**Background**
Birdwatchers, photographers and spotters carry a tripod for hours and then set it up on slopes, rocks or wet floors. They already own a head. They need a set of portable tripod legs, sold without a head, that serves for standing use and also for work close to the ground. The maker is a small machine shop for optical supports, and it assembles by hand.

**Goals**
- Mounting face at least 1,200 mm above the floor at full height, and no more than 140 mm at the lowest setting.
- At least 35 mm of fine height adjustment without touching the legs.
- Each leg stands at its own angle, positively held, for standing, low and near-ground use.
- Any leg section comes free within half a turn or one movement of a gloved hand, and holds when closed by hand.
- The user can see when the tripod is level.
- The stiffness of the leg hinges can be reset in the field without a separate tool.

**Constraints**
- Folded length up to 640 mm; mass up to 1.0 kg.
- Total load 156 N (15.9 kg) at any angle and extension, also on smooth floors where the feet slide. Up to 100 N of this may be a pack hung underneath as ballast.
- Heads have a 3/8-16 UNC socket that takes 7 to 10 mm of thread. Small heads have a 1/4-20 UNC socket that takes 5 to 6 mm. Both are to ISO 1222.
- Rain, sand and -20 to 40 °C; the legs can be opened for cleaning without tools.
- 2,000 a year at a works cost of no more than 240 euros. No single tool may cost more than 8,000 euros.

---

**What a sliding foot does to a leg**

The 156 N includes up to 100 N of ballast. With the load centred, each foot carries 156 / 3 = 52 N. At a steep stance, with gripping feet, a leg is a strut: 52 / cos 22° = 56 N. On a smooth floor it is a cantilever. Spread nearly flat and fully drawn out, its foot stands 1.23 m from the pivot, so the hinge sees 52 × 1.23 = 64 N m. That case governs the hinge.

**Three sections and a short column**

A two-section leg within 640 mm folded measures 607 mm from pivot to tip and slides out about 510 mm. The platform would top out near 1,100 mm, which is too low. Four sections add three locks and three tubes for height that nobody asked for. Three sections reach 1,222 mm with the column raised. Another 50 mm on every tube would reach some 1,360 mm, but weigh 45 g more.

A long column could replace leg length, but it hangs below the apex and lifts the lowest setting. A 73.5 mm column gives 35.5 mm of travel and leaves 13 mm under the hook with the legs flat, of which a degree of play and flex takes about 8 mm under load; 8 mm more of column would put the hook on the floor.

**Tubes**

The nine tubes hold 250 cm³ of material. In aluminium that is about 675 g; in carbon fibre, at 1.55 g/cm³, about 387 g. The mass limit settles it: roll-wrapped carbon tube of 28.6, 25.4 and 22.2 mm with a 0.85 mm wall, or 0.7 mm in the thinnest. At the socket's mouth the worst moment is 62 N m, and 62,000 / 499 mm³ = 124 MPa. The thinnest tube sees 52 N × 420 mm / 246 mm³ = 89 MPa; a 0.85 mm wall there would add about 20 g. Neither stress has a limit beside it yet: the mill's laminate strength, reduced for the peg holes in the middle and lower tubes, must be set against them before release.

**Locks that open in a quarter turn**

Lever clamps are quick, but they stand off the tube, snag, and need their pinch screw reset as they wear. I choose twist collars. Each draws a slit acetal cone into a 10° taper in an aluminium sleeve bonded to the outer tube. The leg's own load drags the cone further in.

The thread has 2 mm pitch, so 90° backs the collar off 0.5 mm. The cone has 0.2 mm of play in its groove and so retreats 0.3 mm. At 1 mm pitch the same movement would use the whole half turn allowed.

A 1 N m twist on the 33 mm thread gives 1,000 / (0.2 × 33) = 150 N. Through the wedge, with friction of 0.2 and the tube free to follow the cone, that grips it with about 80 N: 0.2 × 150 / tan 21.3°.

Two ribs inside each outer tube run between two nylon guide shells on the inner one, so sections cannot spin and each lock works alone. The 4.3 mm gaps take 3 mm ribs and leave room for wet nylon to swell. Drawn out, the tubes still overlap by 45 mm.

**Three angles against 64 N m**

Hinge friction alone gives about 1.5 N m (940 N × 0.15 × 11 mm, the mean radii of the two faces together), so the legs need hard stops. Braces to a centre ring would tie the three legs to one angle. Instead each apex lug carries a staircase of three steps, and a sprung latch in the leg socket drops against them at 22°, 52° and 81°. Play and flex add about a degree to the last.

The worst latch force is at 52°: 51 N m / 10.8 mm = 4.7 kN, on a contact of 14 × 2.5 mm, or about 135 MPa. The other two stops see nearly the same pressure. 6061-T6 yields at about 240 MPa. Steel inserts would wear better, but the cost aim keeps the steps as plain milled aluminium.

**Hinges that stay where they are put**

A hardened stainless barrel runs through fork and lug. Three nested disc springs press a brass bush, the lug and a brass washer together with 940 N, and follow the wear. The barrel is knurled into the rear ear and the bush sits on two flats, so one key on the front screw sets the friction.

**The column in a V**

A round column would need a keyway against turning. A triangular one locates itself: the knob's screw pushes a brass pad on the rear corner and seats the other two corners in nylon shoes. At 1 N m the M6 screw gives 1,000 / (0.2 × 6) = 830 N. Three contacts at friction 0.2 hold about 500 N against 156 N.

**Head and ballast**

The 48 mm platform is bonded into the column. Its double-ended stud stands 8 mm proud with 3/8-16 thread and turns over for 1/4-20. An M4 screw bears on a flat of the stud, so it does not leave with the head, and three M5 set screws can be run up against the head's base.

The ballast hook unscrews with its cap, and its shank ends in the 3 mm key for the hinges.

**Making 2,000 a year**

- Apex and column are sawn from extrusions, then milled or drilled and anodised. The apex's section has a fin on one front corner, which is milled off below the level's tab. The dies are cheap, and the triangular bore comes free. A die-casting tool for the apex would break the tool limit.
- Sockets, sleeves, collars, platform, plugs and cap are turned 6061, milled, drilled or broached where needed. Latches are milled.
- Stud and barrels are turned stainless, the barrels in 17-4 PH that is aged after turning; pad and bushes are turned brass. Pivot screws, latch pins and foot studs are cold headed, which wants plain stepped shanks. The foot studs are aluminium, as steel would add about 27 g.
- Cones, shells and shoes are injection moulded. Grips and feet are compression moulded.
- Washers are stamped, latch springs coiled, and the hook bent from square bar.
- Carbon tube comes from a tube mill, the two larger sizes ribbed on the mandrel. Level, knob, disc springs, spring pin and set screws are bought.

**Order of assembly**

1. Bond sleeves, plugs and sockets to their tubes with the ribs aligned.
2. Fit grips and cones to the collars. Slide each collar on its inner tube, seat the shells and shave their rails to 0.04 mm play. Screw in the feet and join the sections.
3. Fit latch, spring and pin to each socket.
4. Glue level and shoes into the apex. Set each leg on its lug, slip in the washer, and press the barrel in from the rear. Add bush, springs and screws, and set the friction.
5. Run the set screws into the platform, bond it into the column, and fit the stud and its lock screw. Lower the column through, screw on the cap with its pinned hook, then fit pad and knob.

**Check against the brief**

- Height: met, 1,222 mm against at least 1,200. Lowest: met, 117 mm with the legs closed, of 140 allowed.
- Fine adjustment: met, 35.5 mm for the 35 asked.
- Independent, positive angles: met against opening, three per leg; only hinge friction resists closing.
- Release: 90° by geometry. Holding: about 80 N reckoned at 1 N m, against some 65 N with rubber feet that grip at 0.75 (52 × √(1 + 0.75²)). One leg at 22° beside two drawn out at 52° carries more: its foot stands 0.34 m from the centre and theirs 1.00 m, so it takes 156 / (1 + 2 × 0.34 / 1.00) = 93 N, past the hold at 1 N m. A slipping leg drops the load, so the grip must let a gloved hand reach 2 N m, which doubles the hold. Both to be tested with gloves and wet tubes.
- Level: met for heads up to 50 mm wide. The bubble sits on a tab of its own, high on a front corner, 1 mm clear of the platform's edge. In the front lug the platform would cover its inner 4 mm with the column down. A head wider than 50 mm still overhangs it; the buyer must say how wide heads run, and the tab move out to suit.
- Hinge setting in the field: the hook's key fits the screws, but 1 N m asks for about 80 N on its 12 mm arm, so this isn't shown; to be tested by hand, and the arm lengthened if it is too hard.
- Folded length: met, 526 mm to the stud's tip, within 640.
- Mass: missed. I aimed at 964 g; the pieces add up to about 1,020 g, even with the short tubes, the thin lower walls and aluminium foot studs. The last 20 g, and a few more for glue, must come from the foot plugs, platform and lock collars, by a new weight sum. The pivot screws stay steel, as aluminium would corrode in the stainless barrels and wear under the key.
- Load: missed in part. With the legs out on a smooth floor the stops hold on average pressure, but edges at the lug root and the socket's sharp notch corner will pass yield locally. A set there can end in a leg giving way; proof loading must exclude it, and also test the hinge barrels and the tubes at their overlaps. A plain beam sum puts the barrels at about 355 MPa in bending, past the yield of annealed 303 stainless, so they are hardened 17-4 PH, yielding at about 1,000 MPa. The level has its own tab, as its pocket would weaken the front lug. The lug has 2 mm radii at its root and 1.5 mm in its steps, the notch corner none. Lug root and notch corner still need radii worked out to stay below yield, with the latch's lower edge rounded to match, or it could not drop home at 22°.
- Ballast: 100 N on the hook, to be proof-loaded.
- Head threads: met, with 8 mm of 3/8-16. Turned over, the stud is set to show 5.2 to 6 mm of 1/4-20, as a flat must face the lock screw. The flats start 14 mm from the 3/8-16 end; from 15 mm, the screw's full 4 mm would meet their end and could hold the stud to 4.2 mm.
- Cleaning: met, collars unscrew by hand. Weather: to be tested.
- Cost and tool prices: not costed. Parts and assembly must be summed against 240 euros, and each tool quoted against 8,000, before release. The extrusions, plain aluminium stops, three identical legs and bought small parts serve them.

Other weak spots are wear of the unhardened steps and latches, and the steep shut-offs in the cone and shoe moulds. If steps or latches round over in a loaded wear test, they need steel inserts; the shut-offs must be settled with the mould maker.

Radii that keep the stops below yield and the last saving of mass are not in the model that follows; I hold back its release until stops, locks and mass are put right, and tube strength and costs are shown to be within their limits.

design.py (build123d, millimetres) builds the pieces and their assembly, and ends with product, the parts list, where each made piece names the folder of its shop programs. Its other words: bodies: what moves as one, the first standing still; joins: how the copies of a body hold; joints: a tree, each at 0 in the pose drawn; stops: copies that meet at the end of a range; followers: pushed along until they touch; springs: their two ends; order: each copy with the way it comes from, and how far; show: about six seconds of the product at work; carries: the load of its use; yearly: how many are made in a year; spec: the ratings, loads, sizes and flows of such a product. Part 1 of 2:

FILE: design.py
"""Carbon tripod: three legs of three sections with twist locks, three leg angles, a short triangular column."""
from collections import namedtuple
from math import atan2, cos, hypot, radians, sin, sqrt, tan

from build123d import *


# Standard threads: major diameter, pitch
UNC_38, UNC_14 = (9.525, 1.588), (6.35, 1.27)  # 3/8-16 and 1/4-20 UNC, the tripod connections of ISO 1222
M3, M4, M5, M6, M16 = (3, 0.5), (4, 0.7), (5, 0.8), (6, 1), (16, 1)
EDGE, BOND = 0.3, 0.1  # broken edge; glue line
THREAD_FIT, TAPPED_FIT = 0.09, 0.04  # a lock's screw is cut this much under size and its nut over, for 6H/6g after anodising; a screw for a tapped hole needs less
SOCKET_PLAY, KEY_PLAY = 0.05, 0.05  # hexagon sockets lie over size (ISO 4762), and a key under size before its coat (ISO 2936)

# Apex; heights are counted from the pivots
LEG_WAYS, CORNER_WAYS = (-90, 30, 150), (-30, 210, 90)
PIVOT_R, PIVOT_D = 26.5, 8
APEX_FLAT, APEX_CORNER, APEX_TOP, APEX_BOTTOM = 15, 20, 19.5, -18.5
LUG_W, LUG_TOP, LUG_BOTTOM, LUG_FILLET, BELLY_SLOPE = 14, 14.5, -10, 2, 30
PORT_D, PORT_Z = 7, (9, 0)
WINDOW_W, WINDOW_L, WINDOW_Z = 4, 9, -11
WINDOW_DEPTH = 1.2  # blind, as the sleeve's lower end takes the pull of the legs and the clamp
BOSS_R, BOSS_W, BOSS_PLAIN, BOSS_STEP = 27.5, 12, 18, 16.5  # carries the clamp screw, and further in the pad, whose head stops on the step
LEVEL_D, LEVEL_H, LEVEL_SEAT, LEVEL_R = 10, 6, 5.5, 30
TAB_R, TAB_W, TAB_L, TAB_T = 6.5, 11, 12, 6.5  # carries the level on a front corner, clear of the platform's edge and of the legs

# Angle stops: leg angle from the vertical, and height of the latch's nose over the leg's axis
# The flat stop is cut a degree short of 82, which the hinge's play and the tubes' flex make up under load; the hook stays off the floor
STOPS = ((22, 5.5), (52, 8), (81, 11.5))
SPREAD, NOSE_Z = STOPS[-1]
NOSE_X, NOSE_R = 5, 1.5
LANDS = [hypot(NOSE_X + NOSE_R, z + NOSE_R) - NOSE_R for _, z in STOPS]

# Socket and latch; x runs down the leg from the pivot
SOCKET_D, SOCKET_STEP, CUFF_D, SOCKET_END, SOCKET_FLOOR = 32.4, 31, 31.2, 43.5, 24
EAR_R, EAR_SLOPE, EAR_END, FORK_END = 8.5, 25, 10.5, 12.5
HEEL_SLOPE, HEEL_END, HEEL_Z = 13, 19.5, APEX_FLAT - PIVOT_R
NOTCH_END, NOTCH_Z = 22, 3
SCOOP_Y, SCOOP_Z, SCOOP_R = 11.5, 0.5, 3.5  # lets a fingertip under each wing of the latch
LATCH_W, LATCH_TOP, LATCH_CROWN, LATCH_UNDER, LATCH_STEP = 32, 17, 35, 9.5, 13
NOSE_W, WING_AT, NOSE_FILLET, LATCH_CORNER = 15.6, 11.5, 3.2, 0.8
LATCH_DROP, LATCH_LIFT = NOSE_Z - STOPS[0][1], 0.5
PIN_X, PIN_D, PIN_L, PIN_THREAD, PIN_HEAD_D, PIN_HEAD_H, PIN_KEY, PIN_KEY_DEPTH = 17.5, 4.9, 13.3, 4.7, 7.6, 1.5, 2, 1.5
GUIDE_D, WELL_D, WELL_Z = 5.2, 8, 1  # the pin floats, so that the socket's wall takes the latch's load
LATCH_HOLE, PIN_NECK_D, PIN_NECK, PIN_STOP_D = 6.3, 3.1, 0.6, 5.9
SPRING_D, SPRING_WIRE, SPRING_COILS, SPRING_FREE = 7.3, 0.55, 3.5, 14
SPRING_L = WELL_Z - LATCH_UNDER + PIN_L

# Pivot: the barrel is knurled into the rear ear. The front screw presses a bush, which slides in the front ear, on the lug
WASHER_D, WASHER_HOLE, WASHER_T = 16, 8.2, 1  # between the lug and the rear ear
FORK_W, EAR_HOLE, RUN = LUG_W + 2 * WASHER_T, 11, 0.03
BARREL_D, BARREL_L, BARREL_THREAD, BARREL_LEAD, KNURL_D, KNURL_L = PIVOT_D - RUN, 24.5, 10, 0.7, EAR_HOLE + 0.06, 4.7
BARREL_NECK_D, BARREL_NECK = 5.2, 1  # clears the plain neck of the rear screw, so that its head seats on the ear
BUSH_L, BARREL_AF = 5, 7  # the bush slides on two flats of the barrel, so the lug can't turn it or the screw
DISC_D, DISC_HOLE, DISC_T, DISC_CONE, DISCS = 10, 5.2, 0.5, 0.07, 3  # DIN 2093 A, nested; the free cone of 0.25 is pressed to this, 940 N in all
HEAD_D, HEAD_H, HEAD_EDGE, HEAD_SEAT, SEAT_D, SCREW_L, KEY, KEY_DEPTH = 14, 3.3, 0.8, 13, 14.5, 8, 3, 1.9

# Tubes and twist locks; a lock's lengths run from the top of its collar
UPPER_D, MIDDLE_D, LOWER_D = 28.6, 25.4, 22.2
TUBE_WALL, LOWER_WALL, RIB_W, RIB_H = 0.85, 0.7, 3, 0.55
COLLAR_L, COLLAR_WALL, COLLAR_RIM, COLLAR_NOSE = 29, 1.5, 0.5, 3
GRIP_AT, GRIP_L, GRIP_T, GRIP_TAPER, GRIP_END_T, FLUTES, FLUTE_D = 1.5, 23, 1.5, 3, 0.8, 32, 1.2
LOCK_PITCH, LOCK_TURN, THREAD_END, RELIEF = 2, 90, 21, 0.2  # a greased thread; a quarter turn frees the tube
RELEASE = LOCK_PITCH * LOCK_TURN / 360
SLEEVE_WAIST, SLEEVE_THREAD, TUBE_SEAT, SLEEVE_L, TAPER = 2.5, 11.5, 16, 22.5, 10
LIP_AT, GROOVE_AT, GROOVE_END, LIP_T, GROOVE_T, MOUTH_PLAY = 24, 25.5, 27.3, 2.2, 2.8, 0.2
CONE_AT, CONE_T, CONE_DRAFT, FLANGE_T, FLANGE_L, SLIT = 17.5, 2, 0.05, 2.6, 1.6, 3.5
SHELL_L, SHELL_T, SHELL_AT, PEG_D, PEG_H, PEG_HOLE, PEG_PITCH = 46, 0.6, 1, 4.9, 0.8, 5.2, 20
SHELL_GAP = 4.3  # takes a rib, and leaves the nylon room to swell round the tube when it is wet
RAIL_W, RAIL_PITCH, RAIL_PLAY = 2, 9, 0.04  # a shell's three rails are shaved to this play in their own tube at assembly, so a locked leg doesn't rock
INNER_AT = SOCKET_FLOOR + 1  # the sliding tubes stop short of the socket's floor
Lock = namedtuple("Lock", "outer inner thread at")
UPPER = Lock(UPPER_D, MIDDLE_D, 33, 419)
LOWER = Lock(MIDDLE_D, LOWER_D, 30, UPPER.at + COLLAR_L + RELEASE)
PEG_AT, PLUG_AT = SHELL_AT + SHELL_L / 2, LOWER.at + COLLAR_L + RELEASE
Tube = namedtuple("Tube", "d wall length ribbed drilled")
UPPER_TUBE = Tube(UPPER_D, TUBE_WALL, UPPER.at + TUBE_SEAT - SOCKET_FLOOR, True, False)
MIDDLE_TUBE = Tube(MIDDLE_D, TUBE_WALL, LOWER.at + TUBE_SEAT - INNER_AT, True, True)
LOWER_TUBE = Tube(LOWER_D, LOWER_WALL, PLUG_AT - INNER_AT, False, True)
TUBE_STOCK = "roll-wrapped carbon fibre tube, 3K woven skin, ribbed on the mandrel, ground outside"
TUBE_GRADE = "phenolic laminate"

# Foot
PLUG_D, PLUG_L, PLUG_FLANGE_D, PLUG_FLANGE = LOWER_D - 2 * (LOWER_WALL + BOND), 11.5, 25, 1.2
PLUG_NECK_D, PLUG_NECK = 9.7, 1.7  # clears the end of the stud's thread
FOOT_AT = PLUG_AT + PLUG_FLANGE
FOOT_D, FOOT_RIM, FOOT_L, FOOT_TIP_D, FOOT_R = 33, 6.5, 14, 3, 3
SPIGOT_L, SPIGOT_D, SPIGOT_NECK, SPIGOT_AF, SPIGOT_HEAD = 11, 13, 2.5, 18, 2.2  # the head is primed, and the rubber is vulcanised to it
FOOT_ROUND = FOOT_RIM - FOOT_R * tan(atan2((FOOT_D - FOOT_TIP_D) / 2, FOOT_L - FOOT_RIM) / 2)  # centre of the round that stands on the floor
PIVOT_Z = (FOOT_AT + FOOT_ROUND) * cos(radians(SPREAD)) + (FOOT_D / 2 - FOOT_R) * sin(radians(SPREAD)) + FOOT_R

# Column, platform and hook
COLUMN_FLAT, COLUMN_CORNER, COLUMN_FILLET, COLUMN_L = 9.5, 13.5, 1, 73.5
COLUMN_BORE, COLUMN_PLAY, COLUMN_LEAD, VOID_D, VOID_R = 15, 0.3, 1, 3.2, 10.4
SHOE_T, SHOE_EDGE, SHOE_L, SHOE_W, SHOE_BOSS_D, SHOE_BOSS_H, SHOE_BOSS_WALL, SHOE_PLAY = 1.5, 10, 34, 14, 6.8, 3, 1.1, 0.4
REAR_PLAY = 2 * COLUMN_PLAY  # lets the column back off from its seat in the shoes
SHOE_LEAD, SHOE_FLARE = 2.5, 10  # leads the column in
PAD_D, PAD_NOSE, PAD_HEAD_D, PAD_L, PAD_HOLE = 4.1, 3.8, 4.9, 6.5, 4.2
KNOB_D, KNOB_H, KNOB_HUB_D, KNOB_HUB_H, KNOB_L, KNOB_CORE_D, KNOB_CORE_L, KNOB_LOBES = 25, 16, 12, 8, 10, 7, 9, 7  # DIN 6336
PLATFORM_D, PLATFORM_T, PLATFORM_EDGE = 48, 5.5, 0.6
HUB_D, HUB_L, HUB_BORE, HUB_PLAIN = COLUMN_BORE - 2 * BOND, 14.5, 10, 7.5  # bonded in the column
CROSS_Z, CROSS_HOLE, CROSS_L = 10.5, 4.2, 8  # the lock screw goes from the column through the hub onto a flat of the stud
POCKET_R, POCKET_W, POCKET_ARC, POCKET_DEPTH = 15.5, 10, 52, 3
GRUB_R, GRUB_L, PLATFORM_TURN = 17.5, 5, 42
STUD_PROUD, STUD_L = 8, 30
STUD_NOSE, STUD_RELIEF, STUD_RELIEF_D = 8, 2, 4.7
FLATS_AF, FLATS_AT, FLATS_L = 8, 14, 13  # for the lock screw, either way up, and for a spanner
CAP_D, CAP_T = 20.5, 3  # wider than the apex's bore, so the column can't be pulled out
CAP_THREAD, CAP_RELIEF, CAP_RELIEF_D, CAP_NOSE, COLUMN_THREAD = 8, 2, 14.6, 12, 10
ROLL_D, ROLL_L, ROLL_WALL, ROLL_SLOT, ROLL_Z = 1.5, 8, 0.3, 0.18, 10  # ISO 8752 spring pin across cap and hook, which carries the ballast
HOOK_W, HOOK_OFF, HOOK_DROP, HOOK_SPAN, HOOK_TIP, HOOK_TURN = 4, 4, 20, 12, 6.5, -110
HOOK_R = HOOK_W  # the tightest bend that the bar takes
HOOK_TOP, KEY_L = 22, 8  # the shank ends in a 3 mm hex key to ISO 2936, for the pivot screws
COLUMN_TRAVEL = COLUMN_L - APEX_TOP + APEX_BOTTOM

UP, DOWN = (Align.CENTER, Align.CENTER, Align.MIN), (Align.CENTER, Align.CENTER, Align.MAX)
TAB = Rot(0, 0, CORNER_WAYS[1]) * Pos(LEVEL_R, 0)  # the level's centre, seen from above


def spun(*points):
    """A body of revolution about z, from the corners (radius, z) of its half section."""
    with BuildPart() as body:
        with BuildSketch(Plane.XZ):
            Polygon(*points, align=None)
        revolve(axis=Axis.Z)
    return body.part


def rims(part, d, *heights):
    """The circular edges of diameter d at these heights."""
    circles = part.edges().filter_by(GeomType.CIRCLE)
    return [e for e in circles if abs(2 * e.radius - d) < 1e-3 and any(abs(e.arc_center.Z - z) < 1e-3 for z in heights)]


def three_sided(flat, corner):
    """A triangle with cut corners: a flat faces each leg."""
    with BuildSketch() as outline:
        RegularPolygon(flat, 3, major_radius=False, rotation=CORNER_WAYS[0])
        RegularPolygon(corner, 3, major_radius=False, rotation=LEG_WAYS[0], mode=Mode.INTERSECT)
    return outline.sketch


def apex_section():
    """The extrusion without the fin for the level's tab: sleeve, lugs, clamp boss, and a bore with a bed for a shoe in each front corner."""
    with BuildSketch() as bed:
        add(three_sided(COLUMN_FLAT + SHOE_T, COLUMN_CORNER + SHOE_T), rotation=-CORNER_WAYS[0])
        Rectangle(APEX_CORNER, SHOE_W, align=(Align.MIN, Align.CENTER), mode=Mode.INTERSECT)
    with BuildSketch() as section:
        add(three_sided(APEX_FLAT, APEX_CORNER))
        with PolarLocations(0, 3, LEG_WAYS[0]):
            Rectangle(PIVOT_R + LANDS[2], LUG_W, align=(Align.MIN, Align.CENTER))
        Rectangle(BOSS_W, BOSS_R, align=(Align.CENTER, Align.MIN))
        fillet([v for v in section.vertices() if hypot(v.X, v.Y) < APEX_CORNER], LUG_FILLET)
        add(three_sided(COLUMN_FLAT + COLUMN_PLAY, COLUMN_CORNER + REAR_PLAY), mode=Mode.SUBTRACT)
        for way in CORNER_WAYS[:2]:
            add(bed.sketch, rotation=way, mode=Mode.SUBTRACT)
    return section.sketch


def lug_outline():
    """A lug from the side, about its pivot: a staircase with a step for each leg angle."""
    with BuildSketch() as lug:
        Circle(LANDS[0])
        with BuildLine():
            belly = Vector(0, -LANDS[0]).rotate(Axis.Z, BELLY_SLOPE)
            Polyline(belly, (0, LUG_TOP), (HEEL_Z, LUG_TOP), (HEEL_Z, LUG_BOTTOM), (belly.X - (belly.Y - LUG_BOTTOM) / tan(radians(BELLY_SLOPE)), LUG_BOTTOM), close=True)
        make_face()
        for (angle, _), reach in zip(STOPS, (*LANDS[1:], None)):
            with BuildSketch(mode=Mode.PRIVATE) as step:
                Circle(reach) if reach else Rectangle(-2 * HEEL_Z, 2 * LUG_TOP)
                with Locations(Rot(0, 0, angle - 90) * Pos(NOSE_X, 0)):
                    Rectangle(20, 20, align=(Align.MAX, Align.MIN), mode=Mode.INTERSECT)
            add(step.sketch)
        roots = [(Rot(0, 0, angle - 90) * Pos(NOSE_X, sqrt(land**2 - NOSE_X**2))).position for (angle, _), land in zip(STOPS, LANDS)]
        fillet([lug.vertices().sort_by_distance(root)[0] for root in roots], NOSE_R)
    return lug.sketch


def make_apex():
    with BuildPart() as lug:
        with BuildSketch(Plane.XZ) as waste:
            with Locations((APEX_FLAT, 0)):
                Rectangle(PIVOT_R, 3 * APEX_TOP, align=(Align.MIN, Align.CENTER))
            add(Pos(PIVOT_R, 0) * lug_outline(), mode=Mode.SUBTRACT)
            fillet([waste.vertices().sort_by_distance((APEX_FLAT, z))[0] for z in (LUG_TOP, LUG_BOTTOM)], LUG_FILLET)
            with Locations((PIVOT_R, 0)):
                Circle(PIVOT_D / 2)
        extrude(amount=LUG_W / 2 + 2 * LUG_FILLET, both=True)
    with BuildPart() as apex:
        with BuildSketch(Plane.XY.offset(APEX_BOTTOM)):
            add(apex_section())
        extrude(amount=APEX_TOP - APEX_BOTTOM)
        with PolarLocations(0, 3, LEG_WAYS[0]):
            add(lug.part, mode=Mode.SUBTRACT)
        for way in CORNER_WAYS[:2]:
            corner = Plane.YZ.rotated((0, 0, way)).offset(APEX_CORNER)
            with BuildSketch(corner), Locations(*[(0, z) for z in PORT_Z]):
                Circle(PORT_D / 2)
            extrude(amount=COLUMN_CORNER - APEX_CORNER, mode=Mode.SUBTRACT)
            with BuildSketch(corner), Locations((0, WINDOW_Z)):
                SlotOverall(WINDOW_L, WINDOW_W, rotation=90)
            extrude(amount=-WINDOW_DEPTH, mode=Mode.SUBTRACT)
        with Locations(Plane.ZX.offset(BOSS_R)):
            CounterBoreHole(PAD_HOLE / 2, (M6[0] - M6[1]) / 2, BOSS_R - BOSS_STEP, BOSS_R)
            Cylinder(M6[0] / 2, BOSS_R - BOSS_PLAIN, align=DOWN, mode=Mode.SUBTRACT)
        with BuildSketch(Plane.XY.offset(APEX_TOP)), Locations(TAB):
            Circle(TAB_R)
            Rectangle(TAB_L, TAB_W, align=(Align.MAX, Align.CENTER))
        extrude(amount=-TAB_T)
        with Locations(Pos(0, 0, APEX_TOP) * TAB):
            Cylinder(LEVEL_D / 2 + BOND, LEVEL_SEAT, align=DOWN, mode=Mode.SUBTRACT)
    return apex.part


def ear_outline():
    """The socket from the side: a round ear between two slopes."""
    far = SOCKET_D / 2
    with BuildSketch() as side:
        with BuildLine():
            ear = CenterArc((0, 0), EAR_R, 90 - EAR_SLOPE, 180 + EAR_SLOPE - HEEL_SLOPE)
            top = ear @ 0
            Polyline(ear @ 1, (FORK_END, HEEL_Z), (HEEL_END, HEEL_Z), (HEEL_END, -far), (SOCKET_END, -far), (SOCKET_END, far), (NOTCH_END, far),
                     (NOTCH_END, NOTCH_Z), (EAR_END, NOTCH_Z), (EAR_END, top.Y - (EAR_END - top.X) * tan(radians(EAR_SLOPE))), top)
        make_face()
    return side.sketch


def scoop_outline():
    with BuildSketch() as scoop, Locations((EAR_END, SCOOP_Z)):
        RectangleRounded(NOTCH_END - EAR_END, SOCKET_D / 2, SCOOP_R, align=Align.MIN)
    return scoop.sketch


def make_socket():
    with BuildPart() as socket:
        add(spun((0, -EAR_R - 1), (SOCKET_D / 2, -EAR_R - 1), (SOCKET_D / 2, SOCKET_STEP), (CUFF_D / 2, SOCKET_STEP + 1), (CUFF_D / 2, SOCKET_END - EDGE),
                 (CUFF_D / 2 - EDGE, SOCKET_END), (UPPER_D / 2 + BOND, SOCKET_END), (UPPER_D / 2 + BOND, SOCKET_FLOOR), (0, SOCKET_FLOOR)), rotation=(0, 90, 0))
        with BuildSketch(Plane.XZ):
            add(ear_outline())
        extrude(amount=SOCKET_D, both=True, mode=Mode.INTERSECT)
        with Locations((FORK_END, 0, 0)):
            Box(SOCKET_D, FORK_W, SOCKET_D, align=(Align.MAX, Align.CENTER, Align.CENTER), mode=Mode.SUBTRACT)
        with Locations(Plane.XZ.offset(HEAD_SEAT), Plane.ZX.offset(HEAD_SEAT)):
            Cylinder(SEAT_D / 2, SOCKET_D, align=UP, mode=Mode.SUBTRACT)
            Cylinder(EAR_HOLE / 2, HEAD_SEAT, align=DOWN, mode=Mode.SUBTRACT)
        for side in (1, -1):
            with BuildSketch(Plane.XZ.offset(side * SCOOP_Y)):
                add(scoop_outline())
            extrude(amount=side * SOCKET_D, mode=Mode.SUBTRACT)
        with Locations((PIN_X, 0, WELL_Z)):
            Cylinder(WELL_D / 2, SOCKET_D, align=DOWN, mode=Mode.SUBTRACT)
            Cylinder(GUIDE_D / 2, SOCKET_D, align=UP, mode=Mode.SUBTRACT)
    return socket.part


def latch_outline():
    """The latch from above: a nose that sinks between the ears, and two wings that stand out of the socket at every setting."""
    half = [(NOSE_X, NOSE_W / 2), (EAR_END, NOSE_W / 2), (WING_AT, LATCH_W / 2), (NOTCH_END, LATCH_W / 2)]
    with BuildSketch() as plan:
        Polygon(*[(x, -y) for x, y in half], *half[::-1], align=None)
        fillet([v for v in plan.vertices() if abs(v.X - EAR_END) > EDGE], LATCH_CORNER)
        fillet([v for v in plan.vertices() if abs(v.X - EAR_END) < EDGE], NOSE_FILLET)
    return plan.sketch


def make_latch():
    with BuildPart() as latch:
        with BuildSketch(Plane.XY.offset(LATCH_UNDER)):
            add(latch_outline())
        extrude(amount=LATCH_TOP - LATCH_UNDER)
        with Locations((0, 0, LATCH_TOP - LATCH_CROWN)):
            Cylinder(LATCH_CROWN, 3 * NOTCH_END, rotation=(0, 90, 0), mode=Mode.INTERSECT)
        with BuildSketch(Plane.XZ) as side:
            Polygon((NOSE_X, NOSE_Z), (LATCH_STEP, NOSE_Z), (LATCH_STEP, 0), (NOTCH_END, 0), (NOTCH_END, 2 * LATCH_TOP), (NOSE_X, 2 * LATCH_TOP), align=None)
            fillet(side.vertices().sort_by_distance((NOSE_X, NOSE_Z))[0], NOSE_R)
        extrude(amount=LATCH_W, both=True, mode=Mode.INTERSECT)
        with Locations((PIN_X, 0, LATCH_UNDER)):
            Cylinder(M3[0] / 2, LATCH_HOLE, align=UP, mode=Mode.SUBTRACT)
            Cylinder(PIN_NECK_D / 2, PIN_NECK, align=UP, mode=Mode.SUBTRACT)
    return latch.part


def socket_screw(head_d, head_h, edge, key, depth, *shanks):
    """A screw with its head on z = 0 and a hexagon socket; shanks are (diameter, length)."""
    with BuildPart() as screw:
        Cylinder(head_d / 2, head_h, align=UP)
        chamfer(rims(screw, head_d, head_h), edge)
        for d, length in shanks:
            Cylinder(d / 2, length, align=DOWN)
        chamfer(screw.edges().group_by(Axis.Z)[0], EDGE)
        with BuildSketch(Plane.XY.offset(head_h)):
            RegularPolygon((key + SOCKET_PLAY) / 2, 6, major_radius=False)
        extrude(amount=-depth, mode=Mode.SUBTRACT)
    return screw.part


def make_latch_pin():
    """Guides the latch and carries the spring that pulls it onto the lug; its step ends the lift before the spring is solid."""
    return socket_screw(PIN_HEAD_D, PIN_HEAD_H, EDGE, PIN_KEY, PIN_KEY_DEPTH, (PIN_STOP_D, SPRING_L - LATCH_LIFT), (PIN_D, PIN_L), (M3[0], PIN_L + PIN_THREAD))

def make_pivot_screw():
    return socket_screw(HEAD_D, HEAD_H, HEAD_EDGE, KEY, KEY_DEPTH, (M5[0], SCREW_L))


def ring(d, hole, length, edge=0):
    with BuildPart() as body:
        Cylinder(d / 2, length, align=UP)
        if edge:
            chamfer(rims(body, d, 0, length), edge)
        Hole(hole / 2)
    return body.part


def make_latch_spring():
    return ring(SPRING_D, SPRING_D - 2 * SPRING_WIRE, SPRING_L)


def make_friction_washer():
    return ring(WASHER_D, WASHER_HOLE, WASHER_T)


def bush_hole():
    with BuildSketch() as hole:
        Circle(PIVOT_D / 2)
        Rectangle(PIVOT_D, BARREL_AF + RUN, mode=Mode.INTERSECT)
    return hole.sketch


def make_friction_bush():
    with BuildPart() as bush:
        Cylinder((EAR_HOLE - RUN) / 2, BUSH_L, align=UP)
        chamfer(rims(bush, EAR_HOLE - RUN, 0, BUSH_L), EDGE)
        extrude(bush_hole(), BUSH_L, mode=Mode.SUBTRACT)
    return bush.part


def make_disc_spring():
    return spun((DISC_D / 2, 0), (DISC_D / 2, DISC_T), (DISC_HOLE / 2, DISC_T + DISC_CONE), (DISC_HOLE / 2, DISC_CONE))

def make_pivot_barrel():
    """Its knurled end keeps it from turning, so one key on the front screw sets the hinge."""
    with BuildPart() as barrel:
        Cylinder(BARREL_D / 2, BARREL_L, align=UP)
        Cylinder(KNURL_D / 2, KNURL_L, align=UP)
        chamfer(rims(barrel, BARREL_D, BARREL_L), BARREL_LEAD)
        chamfer(rims(barrel, KNURL_D, 0, KNURL_L), EDGE)
        with Locations((0, 0, BARREL_L)), PolarLocations(BARREL_AF, 2, 90):
            Box(BARREL_AF, BARREL_AF, BUSH_L, align=DOWN, mode=Mode.SUBTRACT)
        Hole((M5[0] - M5[1]) / 2)
        with Locations((0, 0, 0), (0, 0, BARREL_L - BARREL_THREAD)):
            Cylinder(M5[0] / 2, BARREL_THREAD, align=UP, mode=Mode.SUBTRACT)
        Cylinder(BARREL_NECK_D / 2, BARREL_NECK, align=UP, mode=Mode.SUBTRACT)
    return barrel.part


def tube_section(tube):
    with BuildSketch() as section:
        Circle(tube.d / 2)
        Circle(tube.d / 2 - tube.wall, mode=Mode.SUBTRACT)
        if tube.ribbed:  # two ribs keep the next section from turning
            with PolarLocations(tube.d / 2 - tube.wall, 2, 90):
                Rectangle(2 * RIB_H, RIB_W)
    return section.sketch


def make_tube(tube):
    with BuildPart() as body:
        extrude(tube_section(tube), tube.length)
        if tube.drilled:  # for the pegs of the guide shells
            with Locations((0, 0, PEG_AT - PEG_PITCH / 2), (0, 0, PEG_AT + PEG_PITCH / 2)):
                Cylinder(PEG_HOLE / 2, 2 * tube.d, rotation=(0, 90, 0), mode=Mode.SUBTRACT)
    return body.part


def taper_r(lock, z):
    """Radius of the conical seat."""
    return lock.outer / 2 - TUBE_WALL + (z - TUBE_SEAT) * tan(radians(TAPER))


def make_sleeve(lock):
    """Bonded on the outer tube: the collar's thread outside, the cone's seat inside."""
    bore, waist, thread = lock.outer / 2 + BOND, (lock.thread - SLEEVE_WAIST) / 2, lock.thread / 2
    return spun((bore, 0), (waist, 0), (waist, SLEEVE_THREAD - SLEEVE_WAIST / 2), (thread, SLEEVE_THREAD), (thread, SLEEVE_L - 1), (thread - 1, SLEEVE_L),
                (taper_r(lock, SLEEVE_L), SLEEVE_L), (taper_r(lock, TUBE_SEAT), TUBE_SEAT), (bore, TUBE_SEAT))


def make_collar(lock):
    """Inside, from the top: thread, relief, snap lip, groove for the cone, mouth."""
    r, tube = lock.thread / 2 + COLLAR_WALL, lock.inner / 2
    with BuildPart() as collar:
        Cylinder(r, COLLAR_L, align=UP)
        chamfer(rims(collar, 2 * r, COLLAR_L), COLLAR_NOSE)
        chamfer(rims(collar, 2 * r, 0), EDGE)
        with Locations((0, 0, GRIP_AT)):
            add(ring(2 * r, 2 * (r - COLLAR_RIM), GRIP_L), mode=Mode.SUBTRACT)
        for radius, start, end in ((lock.thread / 2, 0, THREAD_END), ((lock.thread + RELIEF) / 2, THREAD_END, LIP_AT), (tube + LIP_T, LIP_AT, GROOVE_AT),
                                   (tube + GROOVE_T, GROOVE_AT, GROOVE_END), (tube + MOUTH_PLAY, GROOVE_END, COLLAR_L)):
            with Locations((0, 0, start)):
                Cylinder(radius, end - start, align=UP, mode=Mode.SUBTRACT)
    return collar.part


def make_grip(lock):
    r = lock.thread / 2 + COLLAR_WALL - COLLAR_RIM
    with BuildPart() as grip:
        add(spun((r, 0), (r + GRIP_END_T, 0), (r + GRIP_T, GRIP_TAPER), (r + GRIP_T, GRIP_L - GRIP_TAPER), (r + GRIP_END_T, GRIP_L), (r, GRIP_L)))
        with BuildSketch(), PolarLocations(r + GRIP_T, FLUTES):
            Circle(FLUTE_D / 2)
        extrude(amount=GRIP_L, mode=Mode.SUBTRACT)
    return grip.part


def make_cone(lock):
    """A slit wedge ring that the collar drives between sleeve and inner tube; its bore is straight under the whole taper."""
    r, flange = lock.inner / 2, GROOVE_END - FLANGE_L
    neck = TUBE_SEAT + (r + CONE_T - taper_r(lock, TUBE_SEAT)) / tan(radians(TAPER))
    with BuildPart() as cone:
        add(spun((r, CONE_AT), (taper_r(lock, CONE_AT), CONE_AT), (r + CONE_T, neck), (r + CONE_T, flange), (r + FLANGE_T, flange),
                 (r + FLANGE_T, flange + FLANGE_L / 2), (r + CONE_T, GROOVE_END), (r + CONE_DRAFT, GROOVE_END), (r, SLEEVE_L)))
        fillet(rims(cone, 2 * (r + CONE_T), flange), LIP_T - CONE_T)
        with BuildSketch(Plane.YZ):
            with Locations((0, CONE_AT)):
                Trapezoid(SLIT, GROOVE_END - CONE_AT, 89, align=(Align.CENTER, Align.MIN))
        extrude(amount=lock.thread, mode=Mode.SUBTRACT)
    return cone.part


def make_shell(lock):
    """Half a guide bush: x along the tube, z along its two pegs."""
    r = lock.inner / 2
    with BuildPart() as shell:
        with BuildSketch(Plane.YZ):
            with GridLocations(RAIL_PITCH, 0, 3, 1):
                Rectangle(RAIL_W, lock.outer)
            Circle((lock.outer - RAIL_PLAY) / 2 - TUBE_WALL, mode=Mode.INTERSECT)
            Circle(r + SHELL_T)
            Circle(r, mode=Mode.SUBTRACT)
        extrude(amount=SHELL_L / 2, both=True)
        split(bisect_by=Plane.XY.offset(SHELL_GAP / 2))
        with Locations((0, 0, r - PEG_H)), GridLocations(PEG_PITCH, 0, 2, 1):
            Cylinder(PEG_D / 2, PEG_H + SHELL_T / 4, align=UP)
    return shell.part


def make_foot_plug():
    with BuildPart() as plug:
        Cylinder(PLUG_FLANGE_D / 2, PLUG_FLANGE, align=UP)
        Cylinder(PLUG_D / 2, PLUG_L, align=DOWN)
        chamfer(rims(plug, PLUG_D, -PLUG_L), 0.5)
        with Locations((0, 0, PLUG_FLANGE)):
            CounterBoreHole(UNC_38[0] / 2, PLUG_NECK_D / 2, PLUG_NECK)
    return plug.part


def make_foot_stud():
    with BuildPart() as stud:
        Cylinder(UNC_38[0] / 2, SPIGOT_L, align=DOWN)
        chamfer(rims(stud, UNC_38[0], -SPIGOT_L), 0.8)
        Cylinder(SPIGOT_D / 2, SPIGOT_NECK, align=UP)
        with BuildSketch(Plane.XY.offset(SPIGOT_NECK)):
            RegularPolygon(SPIGOT_AF / 2, 6, major_radius=False)
        extrude(amount=SPIGOT_HEAD)
    return stud.part


def make_foot():
    with BuildPart() as foot:
        add(spun((0, 0), (FOOT_D / 2, 0), (FOOT_D / 2, FOOT_RIM), (FOOT_TIP_D / 2, FOOT_L), (0, FOOT_L)))
        fillet(rims(foot, FOOT_D, 0, FOOT_RIM), FOOT_R)
        add(make_foot_stud(), mode=Mode.SUBTRACT)
    return foot.part


def column_outline(play=0):
    with BuildSketch() as outline:
        add(three_sided(COLUMN_FLAT + play, COLUMN_CORNER))
        fillet(outline.vertices(), COLUMN_FILLET)
    return outline.sketch


def column_section():
    with BuildSketch() as section:
        add(column_outline())
        Circle(COLUMN_BORE / 2, mode=Mode.SUBTRACT)
        with PolarLocations(VOID_R, 2, CORNER_WAYS[1], 240):  # the rear corner is solid, for clamp and lock screw
            Circle(VOID_D / 2, mode=Mode.SUBTRACT)
    return section.sketch


def make_column():
    with BuildPart() as column:
        extrude(column_section(), COLUMN_L)
        Cone(COLUMN_CORNER - COLUMN_LEAD, COLUMN_CORNER - COLUMN_LEAD + COLUMN_L, COLUMN_L, align=UP, mode=Mode.INTERSECT)
        Cylinder(M16[0] / 2, COLUMN_THREAD, align=UP, mode=Mode.SUBTRACT)
        with Locations(Pos(0, 0, COLUMN_L - CROSS_Z) * Rot(-90, 0, 0)):
            Cylinder(M4[0] / 2, COLUMN_CORNER, align=UP, mode=Mode.SUBTRACT)
    return column.part


SHOE_END = Plane((0, 0, 0), x_dir=(0, 0, 1), z_dir=(1, 0, 0))


def shoe_bore():
    """The column's way through a shoe, flared at both ends: the clamp seats the column's corner in it, and the flats run clear."""
    with BuildPart() as bore:
        with BuildSketch(SHOE_END.offset(SHOE_L / 2 - SHOE_LEAD)) as neck:
            add(column_outline(COLUMN_PLAY), rotation=-CORNER_WAYS[0])
        extrude(amount=SHOE_LEAD, taper=-SHOE_FLARE)
        extrude(neck.sketch, SHOE_LEAD - SHOE_L / 2)
        mirror(about=Plane.YZ)
    return bore.part


def make_shoe():
    """Bonded round a corner of the column's way, with two bosses that take the thrust: x along the column, z outward."""
    with BuildPart() as shoe:
        with BuildSketch(SHOE_END):
            add(three_sided(COLUMN_FLAT + SHOE_T, COLUMN_CORNER + SHOE_T), rotation=-CORNER_WAYS[0])
        extrude(amount=SHOE_L / 2, both=True)
        add(shoe_bore(), mode=Mode.SUBTRACT)
        with BuildSketch(Plane.XY.offset(SHOE_EDGE)):
            Rectangle(SHOE_L, SHOE_W - 2 * SHOE_PLAY)
        extrude(amount=SHOE_EDGE, taper=1.5, mode=Mode.INTERSECT)
        with Locations(*[(-z, 0, COLUMN_CORNER + SHOE_T) for z in PORT_Z]):
            add(ring(SHOE_BOSS_D, SHOE_BOSS_D - 2 * SHOE_BOSS_WALL, SHOE_BOSS_H))
    return shoe.part


def make_clamp_pad():
    """Presses on the column's rear corner; its head is shut in between the screw and a step of the hole."""
    with BuildPart() as pad:
        Cylinder(PAD_D / 2, PAD_NOSE, align=UP)
        with Locations((0, 0, PAD_NOSE)):
            Cylinder(PAD_HEAD_D / 2, PAD_L - PAD_NOSE, align=UP)
        chamfer(rims(pad, PAD_D, 0), EDGE)
    return pad.part


def pocket_outline():
    with BuildSketch() as pocket:
        with BuildLine(mode=Mode.PRIVATE):
            middle = CenterArc((0, 0), POCKET_R, 60 - POCKET_ARC / 2, POCKET_ARC)
        SlotArc(middle, POCKET_W)
    return pocket.sketch


def make_platform():
    with BuildPart() as platform:
        Cylinder(PLATFORM_D / 2, PLATFORM_T, align=UP)
        chamfer(platform.edges().filter_by(GeomType.CIRCLE), PLATFORM_EDGE)
        Cylinder(HUB_D / 2, HUB_L, align=DOWN)
        chamfer(rims(platform, HUB_D, -HUB_L), EDGE)
        Hole(UNC_38[0] / 2)
        with Locations((0, 0, -HUB_L)):
            Cylinder(HUB_BORE / 2, HUB_PLAIN, align=UP, mode=Mode.SUBTRACT)
        with Locations(Pos(0, 0, -CROSS_Z) * Rot(0, 0, -PLATFORM_TURN) * Rot(-90, 0, 0)):
            Cylinder(CROSS_HOLE / 2, HUB_D, align=UP, mode=Mode.SUBTRACT)
        with PolarLocations(GRUB_R, 3):
            Hole(M5[0] / 2)
        with BuildSketch(Plane.XY.offset(PLATFORM_T)), PolarLocations(0, 3):
            add(pocket_outline())
        extrude(amount=-POCKET_DEPTH, mode=Mode.SUBTRACT)
    return platform.part


def make_head_stud():
    """3/8-16 UNC; turned over it offers 1/4-20 UNC."""
    with BuildPart() as stud:
        Cylinder(UNC_38[0] / 2, STUD_L, align=DOWN)
        chamfer(rims(stud, UNC_38[0], 0, -STUD_L), 1)
        Cylinder(STUD_RELIEF_D / 2, STUD_L + STUD_RELIEF, align=DOWN)
        with Locations((0, 0, -STUD_L - STUD_RELIEF)):
            Cylinder(UNC_14[0] / 2, STUD_NOSE - STUD_RELIEF, align=DOWN)
        chamfer(rims(stud, UNC_14[0], -STUD_L - STUD_NOSE), 0.7)
        with Locations((0, 0, -FLATS_AT)), PolarLocations(FLATS_AF, 2, 90):
            Box(FLATS_AF, FLATS_AF, FLATS_L, align=DOWN, mode=Mode.SUBTRACT)
    return stud.part


ROLL = Pos(0, 0, ROLL_Z) * Rot(0, 90, 0)


def make_hook_cap():
    with BuildPart() as cap:
        Cylinder(CAP_D / 2, CAP_T, align=DOWN)
        chamfer(rims(cap, CAP_D, -CAP_T), 1.2)
        with Locations((0, 0, CAP_RELIEF)):
            Cylinder(M16[0] / 2, CAP_THREAD - CAP_RELIEF, align=UP)
        chamfer(rims(cap, M16[0], CAP_THREAD), (M16[0] - CAP_RELIEF_D) / 2)
        Cylinder(CAP_RELIEF_D / 2, CAP_NOSE, align=UP)
        with BuildSketch(), Locations((-HOOK_OFF, 0)):
            Rectangle(HOOK_W + 2 * BOND, HOOK_W + 2 * BOND)
        extrude(amount=CAP_NOSE, both=True, mode=Mode.SUBTRACT)
        with Locations(ROLL):
            Hole(ROLL_D / 2)
    return cap.part


def make_hook():
    low = -CAP_T - HOOK_DROP
    with BuildPart() as hook:
        with BuildLine(Plane.XZ):
            FilletPolyline((-HOOK_OFF, HOOK_TOP - KEY_L), (-HOOK_OFF, low), (HOOK_SPAN - HOOK_OFF, low), (HOOK_SPAN - HOOK_OFF, low + HOOK_TIP), radius=HOOK_R)
        with BuildSketch(Plane.XY.offset(HOOK_TOP - KEY_L)), Locations((-HOOK_OFF, 0)):
            Rectangle(HOOK_W, HOOK_W)
        sweep()
        with BuildSketch(Plane.XY.offset(HOOK_TOP)), Locations((-HOOK_OFF, 0)):
            RegularPolygon((KEY - KEY_PLAY) / 2, 6, major_radius=False)
        extrude(amount=-KEY_L)
        with Locations(ROLL):
            Hole((ROLL_D + BOND) / 2)
    return hook.part


def make_spring_pin():
    with BuildPart() as pin:
        add(ring(ROLL_D, ROLL_D - 2 * ROLL_WALL, ROLL_L, ROLL_WALL / 2))
        Box(ROLL_D, ROLL_SLOT, ROLL_L, align=(Align.MIN, Align.CENTER, Align.MIN), mode=Mode.SUBTRACT)
    return pin.part


def make_clamp_screw():
    with BuildPart() as screw:
        Cylinder(KNOB_CORE_D / 2, KNOB_CORE_L, align=UP)
        Cylinder(M6[0] / 2, KNOB_L, align=DOWN)
        chamfer(rims(screw, M6[0], -KNOB_L), 0.6)
    return screw.part


def make_clamp_knob():
    with BuildPart() as knob:
        with BuildSketch(Plane.XY.offset(KNOB_HUB_H)) as star:
            Circle(KNOB_D / 2)
            with PolarLocations(0.56 * KNOB_D, KNOB_LOBES):
                Circle(0.15 * KNOB_D, mode=Mode.SUBTRACT)
            fillet(star.vertices(), 1.5)
        extrude(amount=KNOB_H - KNOB_HUB_H)
        with Locations((0, 0, KNOB_H)):
            Sphere(0.9 * KNOB_D, align=DOWN, mode=Mode.INTERSECT)
        Cylinder(KNOB_HUB_D / 2, KNOB_HUB_H, align=UP)
        add(make_clamp_screw(), mode=Mode.SUBTRACT)
    return knob.part


def make_set_screw(size, length):
    with BuildPart() as screw:
        Cylinder(size[0] / 2, length, align=DOWN)
        chamfer(rims(screw, size[0], -length), 0.12 * size[0])
        with BuildSketch():
            RegularPolygon(size[0] / 4, 6, major_radius=False)
        extrude(amount=-2, mode=Mode.SUBTRACT)
    return screw.part


def make_level():
    with BuildPart() as level:
        Cylinder(LEVEL_D / 2, LEVEL_H, align=UP)
        fillet(rims(level, LEVEL_D, LEVEL_H), 0.5)
    return level.part


# Places
HUB = Pos(0, 0, PIVOT_Z)
LEGS = [HUB * Rot(0, 0, way) * Pos(PIVOT_R, 0, 0) * Rot(0, 90 - SPREAD, 0) for way in LEG_WAYS]
FRONTS = [leg * Rot(side, 0, 0) for leg, side in zip(LEGS, (-90, 90, -90))]  # z runs along the pivot, away from the clamp knob
REARS = [front * Rot(180, 0, 0) for front in FRONTS]
STACK_AT = LUG_W / 2 + BUSH_L
HEADS = [head for front, rear in zip(FRONTS, REARS) for head in (rear * Pos(0, 0, HEAD_SEAT), front * Pos(0, 0, STACK_AT + DISCS * DISC_T + DISC_CONE))]
SHELLS = [leg * Pos(INNER_AT + PEG_AT, 0, 0) * Rot(half, 0, 0) for leg in LEGS for half in (0, 180)]
CORNERS = [HUB * Rot(0, 0, way) * Rot(0, 90, 0) for way in CORNER_WAYS]
PAD = CORNERS[2] * Pos(0, 0, COLUMN_CORNER)
KNOB = PAD * Pos(0, 0, PAD_L + KNOB_L)
TOP = HUB * Pos(0, 0, APEX_TOP) * Rot(0, 0, PLATFORM_TURN)
BOTTOM = HUB * Pos(0, 0, APEX_TOP - COLUMN_L)
HOOK = BOTTOM * Rot(0, 0, HOOK_TURN)


def down_legs(distance):
    """A place on each leg, with z toward the foot."""
    return [leg * Pos(distance, 0, 0) * Rot(0, 90, 0) for leg in LEGS]


def copies(piece, places):
    return [place * piece for place in places]

if __name__ == "__main__":
    assembly = Compound(children=[
        HUB * make_apex(),  # Apex-1
        HUB * TAB * Pos(0, 0, APEX_TOP - LEVEL_SEAT) * make_level(),  # Bubble level-1
        *copies(make_shoe(), CORNERS[:2]),  # Column shoe
        PAD * make_clamp_pad(),  # Clamp pad-1
        KNOB * make_clamp_screw(),  # Clamp screw-1
        KNOB * make_clamp_knob(),  # Clamp knob-1
        BOTTOM * make_column(),  # Column-1
        TOP * make_platform(),  # Platform-1
        HUB * Pos(0, 0, APEX_TOP + PLATFORM_T + STUD_PROUD) * make_head_stud(),  # Head stud-1
        HUB * Pos(0, FLATS_AF / 2 + CROSS_L, APEX_TOP - CROSS_Z) * Rot(-90, 0, 0) * make_set_screw(M4, CROSS_L),  # Lock screw-1
        *copies(make_set_screw(M5, GRUB_L), [TOP * at * Pos(0, 0, PLATFORM_T - GRUB_L) * Rot(180, 0, 0) for at in PolarLocations(GRUB_R, 3)]),  # Set screw
        HOOK * make_hook_cap(),  # Hook cap-1
        HOOK * make_hook(),  # Hook-1
        HOOK * ROLL * Pos(0, 0, BOND - CAP_RELIEF_D / 2) * make_spring_pin(),  # Spring pin-1
        *copies(make_socket(), LEGS),  # Leg socket
        *copies(make_pivot_barrel(), [front * Pos(0, 0, -HEAD_SEAT) for front in FRONTS]),  # Pivot barrel
        *copies(make_friction_washer(), [rear * Pos(0, 0, LUG_W / 2) for rear in REARS]),  # Friction washer
        *copies(make_friction_bush(), [front * Pos(0, 0, LUG_W / 2) for front in FRONTS]),  # Friction bush
        *copies(make_disc_spring(), [front * Pos(0, 0, STACK_AT + k * DISC_T) for front in FRONTS for k in range(DISCS)]),  # Disc spring
        *copies(make_pivot_screw(), HEADS),  # Pivot screw
        *copies(make_latch(), LEGS),  # Angle latch
        *copies(make_latch_pin(), [leg * Pos(PIN_X, 0, LATCH_UNDER - PIN_L) * Rot(180, 0, 0) for leg in LEGS]),  # Latch pin
        *copies(make_latch_spring(), [leg * Pos(PIN_X, 0, LATCH_UNDER - PIN_L) for leg in LEGS]),  # Latch spring
        *copies(make_tube(UPPER_TUBE), down_legs(SOCKET_FLOOR)),  # Upper tube
        *copies(make_tube(MIDDLE_TUBE), down_legs(INNER_AT)),  # Middle tube
        *copies(make_tube(LOWER_TUBE), down_legs(INNER_AT)),  # Lower tube
        *copies(make_sleeve(UPPER), down_legs(UPPER.at)),  # Upper sleeve
        *copies(make_collar(UPPER), down_legs(UPPER.at)),  # Upper collar
        *copies(make_grip(UPPER), down_legs(UPPER.at + GRIP_AT)),  # Upper grip
        *copies(make_cone(UPPER), down_legs(UPPER.at)),  # Upper cone
        *copies(make_shell(UPPER), SHELLS),  # Upper guide shell
        *copies(make_sleeve(LOWER), down_legs(LOWER.at)),  # Lower sleeve
        *copies(make_collar(LOWER), down_legs(LOWER.at)),  # Lower collar
        *copies(make_grip(LOWER), down_legs(LOWER.at + GRIP_AT)),  # Lower grip
        *copies(make_cone(LOWER), down_legs(LOWER.at)),  # Lower cone
        *copies(make_shell(LOWER), SHELLS),  # Lower guide shell
        *copies(make_foot_plug(), down_legs(PLUG_AT)),  # Foot plug
        *copies(make_foot_stud(), down_legs(FOOT_AT)),  # Foot stud
        *copies(make_foot(), down_legs(FOOT_AT)),  # Foot
    ])


def made(name, material, finish, *threads):
    return {name: {"folder": name.lower().replace(" ", "_"), "material": material, "finish": finish, **({"threads": list(threads)} if threads else {})}}

def thread(size, male, start, end):
    start, end = [[0, 0, p] if isinstance(p, (int, float)) else list(p) for p in (start, end)]
    return {"male": male, "d": size[0], "pitch": size[1], "from": start, "to": end}


def at(place, *point):
    return [round(v, 4) for v in (place * Pos(*point)).position]


def way(place, *direction):
    return [round(v, 6) for v in (place * Pos(*direction)).position - place.position]


def put(copy, place=HUB, direction=None, travel=0):
    return {"put": [copy], **({"from": way(place, *direction), "travel": travel} if direction else {})}


def stroke(lock):
    return lock.at + CONE_AT + RELEASE - INNER_AT - SHELL_AT - SHELL_L


ALU, STAR_KNOB = "aluminium 6061-T6", "star knob 25, M6x10 stud"
BLACK, GREY, STAINLESS, CARBON = "#262628 anodised aluminium", "#7a7673 anodised aluminium", "stainless steel", "#343436 plastic"
pieces = {
    **made("Apex", ALU, BLACK, thread(M6, False, (0, BOSS_R, 0), (0, BOSS_PLAIN, 0))),
    **made("Column shoe", "PA6", "black plastic"),
    **made("Clamp pad", "brass C360", "brass"),
    **made("Column", ALU, BLACK, thread(M16, False, 0, COLUMN_THREAD), thread(M4, False, (0, COLUMN_CORNER, COLUMN_L - CROSS_Z), (0, COLUMN_BORE / 2, COLUMN_L - CROSS_Z))),
    **made("Platform", ALU, GREY, thread(UNC_38, False, HUB_PLAIN - HUB_L, PLATFORM_T)),
    **made("Head stud", "stainless steel 303", STAINLESS, thread(UNC_38, True, 0, -STUD_L), thread(UNC_14, True, -STUD_L - STUD_RELIEF, -STUD_L - STUD_NOSE)),
    **made("Hook cap", ALU, GREY, thread(M16, True, CAP_RELIEF, CAP_THREAD)),
    **made("Hook", "alloy steel 42CrMo4", "#6c6966 steel"),
    **made("Leg socket", ALU, BLACK),
    **made("Pivot barrel", "stainless steel 17-4 PH, aged", STAINLESS, thread(M5, False, BARREL_NECK, BARREL_THREAD), thread(M5, False, BARREL_L, BARREL_L - BARREL_THREAD)),
    **made("Friction washer", "brass C260", "brass"),
    **made("Friction bush", "brass C360", "brass"),
    **made("Pivot screw", "stainless steel 304", "blackened steel", thread(M5, True, -M5[1], -SCREW_L)),
    **made("Angle latch", ALU, GREY, thread(M3, False, (PIN_X, 0, LATCH_UNDER + PIN_NECK), (PIN_X, 0, LATCH_UNDER + LATCH_HOLE))),
    **made("Latch pin", "stainless steel 304", STAINLESS, thread(M3, True, -PIN_L - PIN_NECK, -PIN_L - PIN_THREAD)),
    **made("Latch spring", "stainless spring steel 301", STAINLESS),
    **made("Foot plug", ALU, BLACK, thread(UNC_38, False, -PLUG_L, PLUG_FLANGE - PLUG_NECK)),
    **made("Foot stud", ALU, GREY, thread(UNC_38, True, -UNC_38[1], -SPIGOT_L)),
    **made("Foot", "rubber EPDM", "black rubber"),
    **made("Upper tube", TUBE_GRADE, CARBON),
    **made("Middle tube", TUBE_GRADE, CARBON),
    **made("Lower tube", TUBE_GRADE, CARBON),
    "Bubble level": {"bought": "circular bubble level 10 x 6", "material": "acrylic", "finish": "#a6c93a plastic", "grams": 0.5},
    "Set screw": {"bought": "ISO4026 M5x5", "finish": STAINLESS},
    "Lock screw": {"bought": "ISO4026 M4x8", "finish": STAINLESS},
    "Spring pin": {"bought": "slotted spring pin ISO 8752 1.5 x 8, stainless", "material": "stainless spring steel 301", "finish": STAINLESS, "grams": 0.07},
    "Disc spring": {"bought": "disc spring DIN 2093 A, 10 x 5.2 x 0.5, 325 N, stainless", "material": "stainless spring steel 301", "finish": STAINLESS, "grams": 0.22},
    "Clamp knob": {"bought": STAR_KNOB, "material": "pa6, glass-filled", "finish": "black plastic", "grams": 4.5},
    "Clamp screw": {"bought": STAR_KNOB, "material": "zinc steel", "finish": "zinc steel", "grams": 4.5, "threads": [thread(M6, True, 0, -KNOB_L)]},
}
for size, lock in (("Upper", UPPER), ("Lower", LOWER)):
    pieces |= made(f"{size} sleeve", ALU, BLACK, thread((lock.thread, LOCK_PITCH), True, SLEEVE_THREAD, SLEEVE_L))
    pieces |= made(f"{size} collar", ALU, BLACK, thread((lock.thread, LOCK_PITCH), False, 0, THREAD_END))
    pieces |= made(f"{size} grip", "rubber EPDM", "black rubber")
    pieces |= made(f"{size} cone", "acetal (POM)", "black plastic")
    pieces |= made(f"{size} guide shell", "PA6", "white plastic")

bodies = {
    "apex": ["Apex-1", "Bubble level-1", "Column shoe-1", "Column shoe-2", "Clamp pad-1"],  # the pad floats a little when the knob is eased
    "knob": ["Clamp knob-1", "Clamp screw-1"],
    "column": ["Column-1", "Platform-1", "Head stud-1", "Lock screw-1", "Set screw-1", "Set screw-2", "Set screw-3", "Hook cap-1", "Hook-1", "Spring pin-1"],
}
joins = [["Bubble level-1", "Apex-1", "glue"], ["Column shoe-1", "Apex-1", "glue"], ["Column shoe-2", "Apex-1", "glue"], ["Platform-1", "Column-1", "glue"],
         ["Hook-1", "Hook cap-1", "glue"], ["Spring pin-1", "Hook cap-1", "press"]]
joints = [
    {"name": "clamp", "type": "screw", "on": "apex", "moves": "knob", "at": at(KNOB, 0, 0, 0), "axis": way(KNOB, 0, 0, 1), "pitch": M6[1],
     "range": [0, round(360 * (BOSS_R - COLUMN_CORNER - PAD_L) / M6[1])], "comes_out": True},
    {"name": "column", "type": "slide", "on": "apex", "moves": "column", "at": at(HUB, 0, 0, 0), "axis": [0, 0, 1], "range": [0, COLUMN_TRAVEL],
     "after": {"clamp": 180}, "holds_by": ["Clamp pad-1", "Column-1"]},
]
stops = [{"joint": "column", "at": 0, "between": ["Platform-1", "Apex-1"]}, {"joint": "column", "at": COLUMN_TRAVEL, "between": ["Hook cap-1", "Apex-1"]}]
followers, springs = [], []
order = [
    put("Apex-1"),
    put("Bubble level-1", HUB, (0, 0, 1), 20),
    *[{"put": [f"Column shoe-{n}"], "path": [way(corner, 0, 0, -8), [0, 0, 45]]} for n, corner in enumerate(CORNERS[:2], 1)],
]
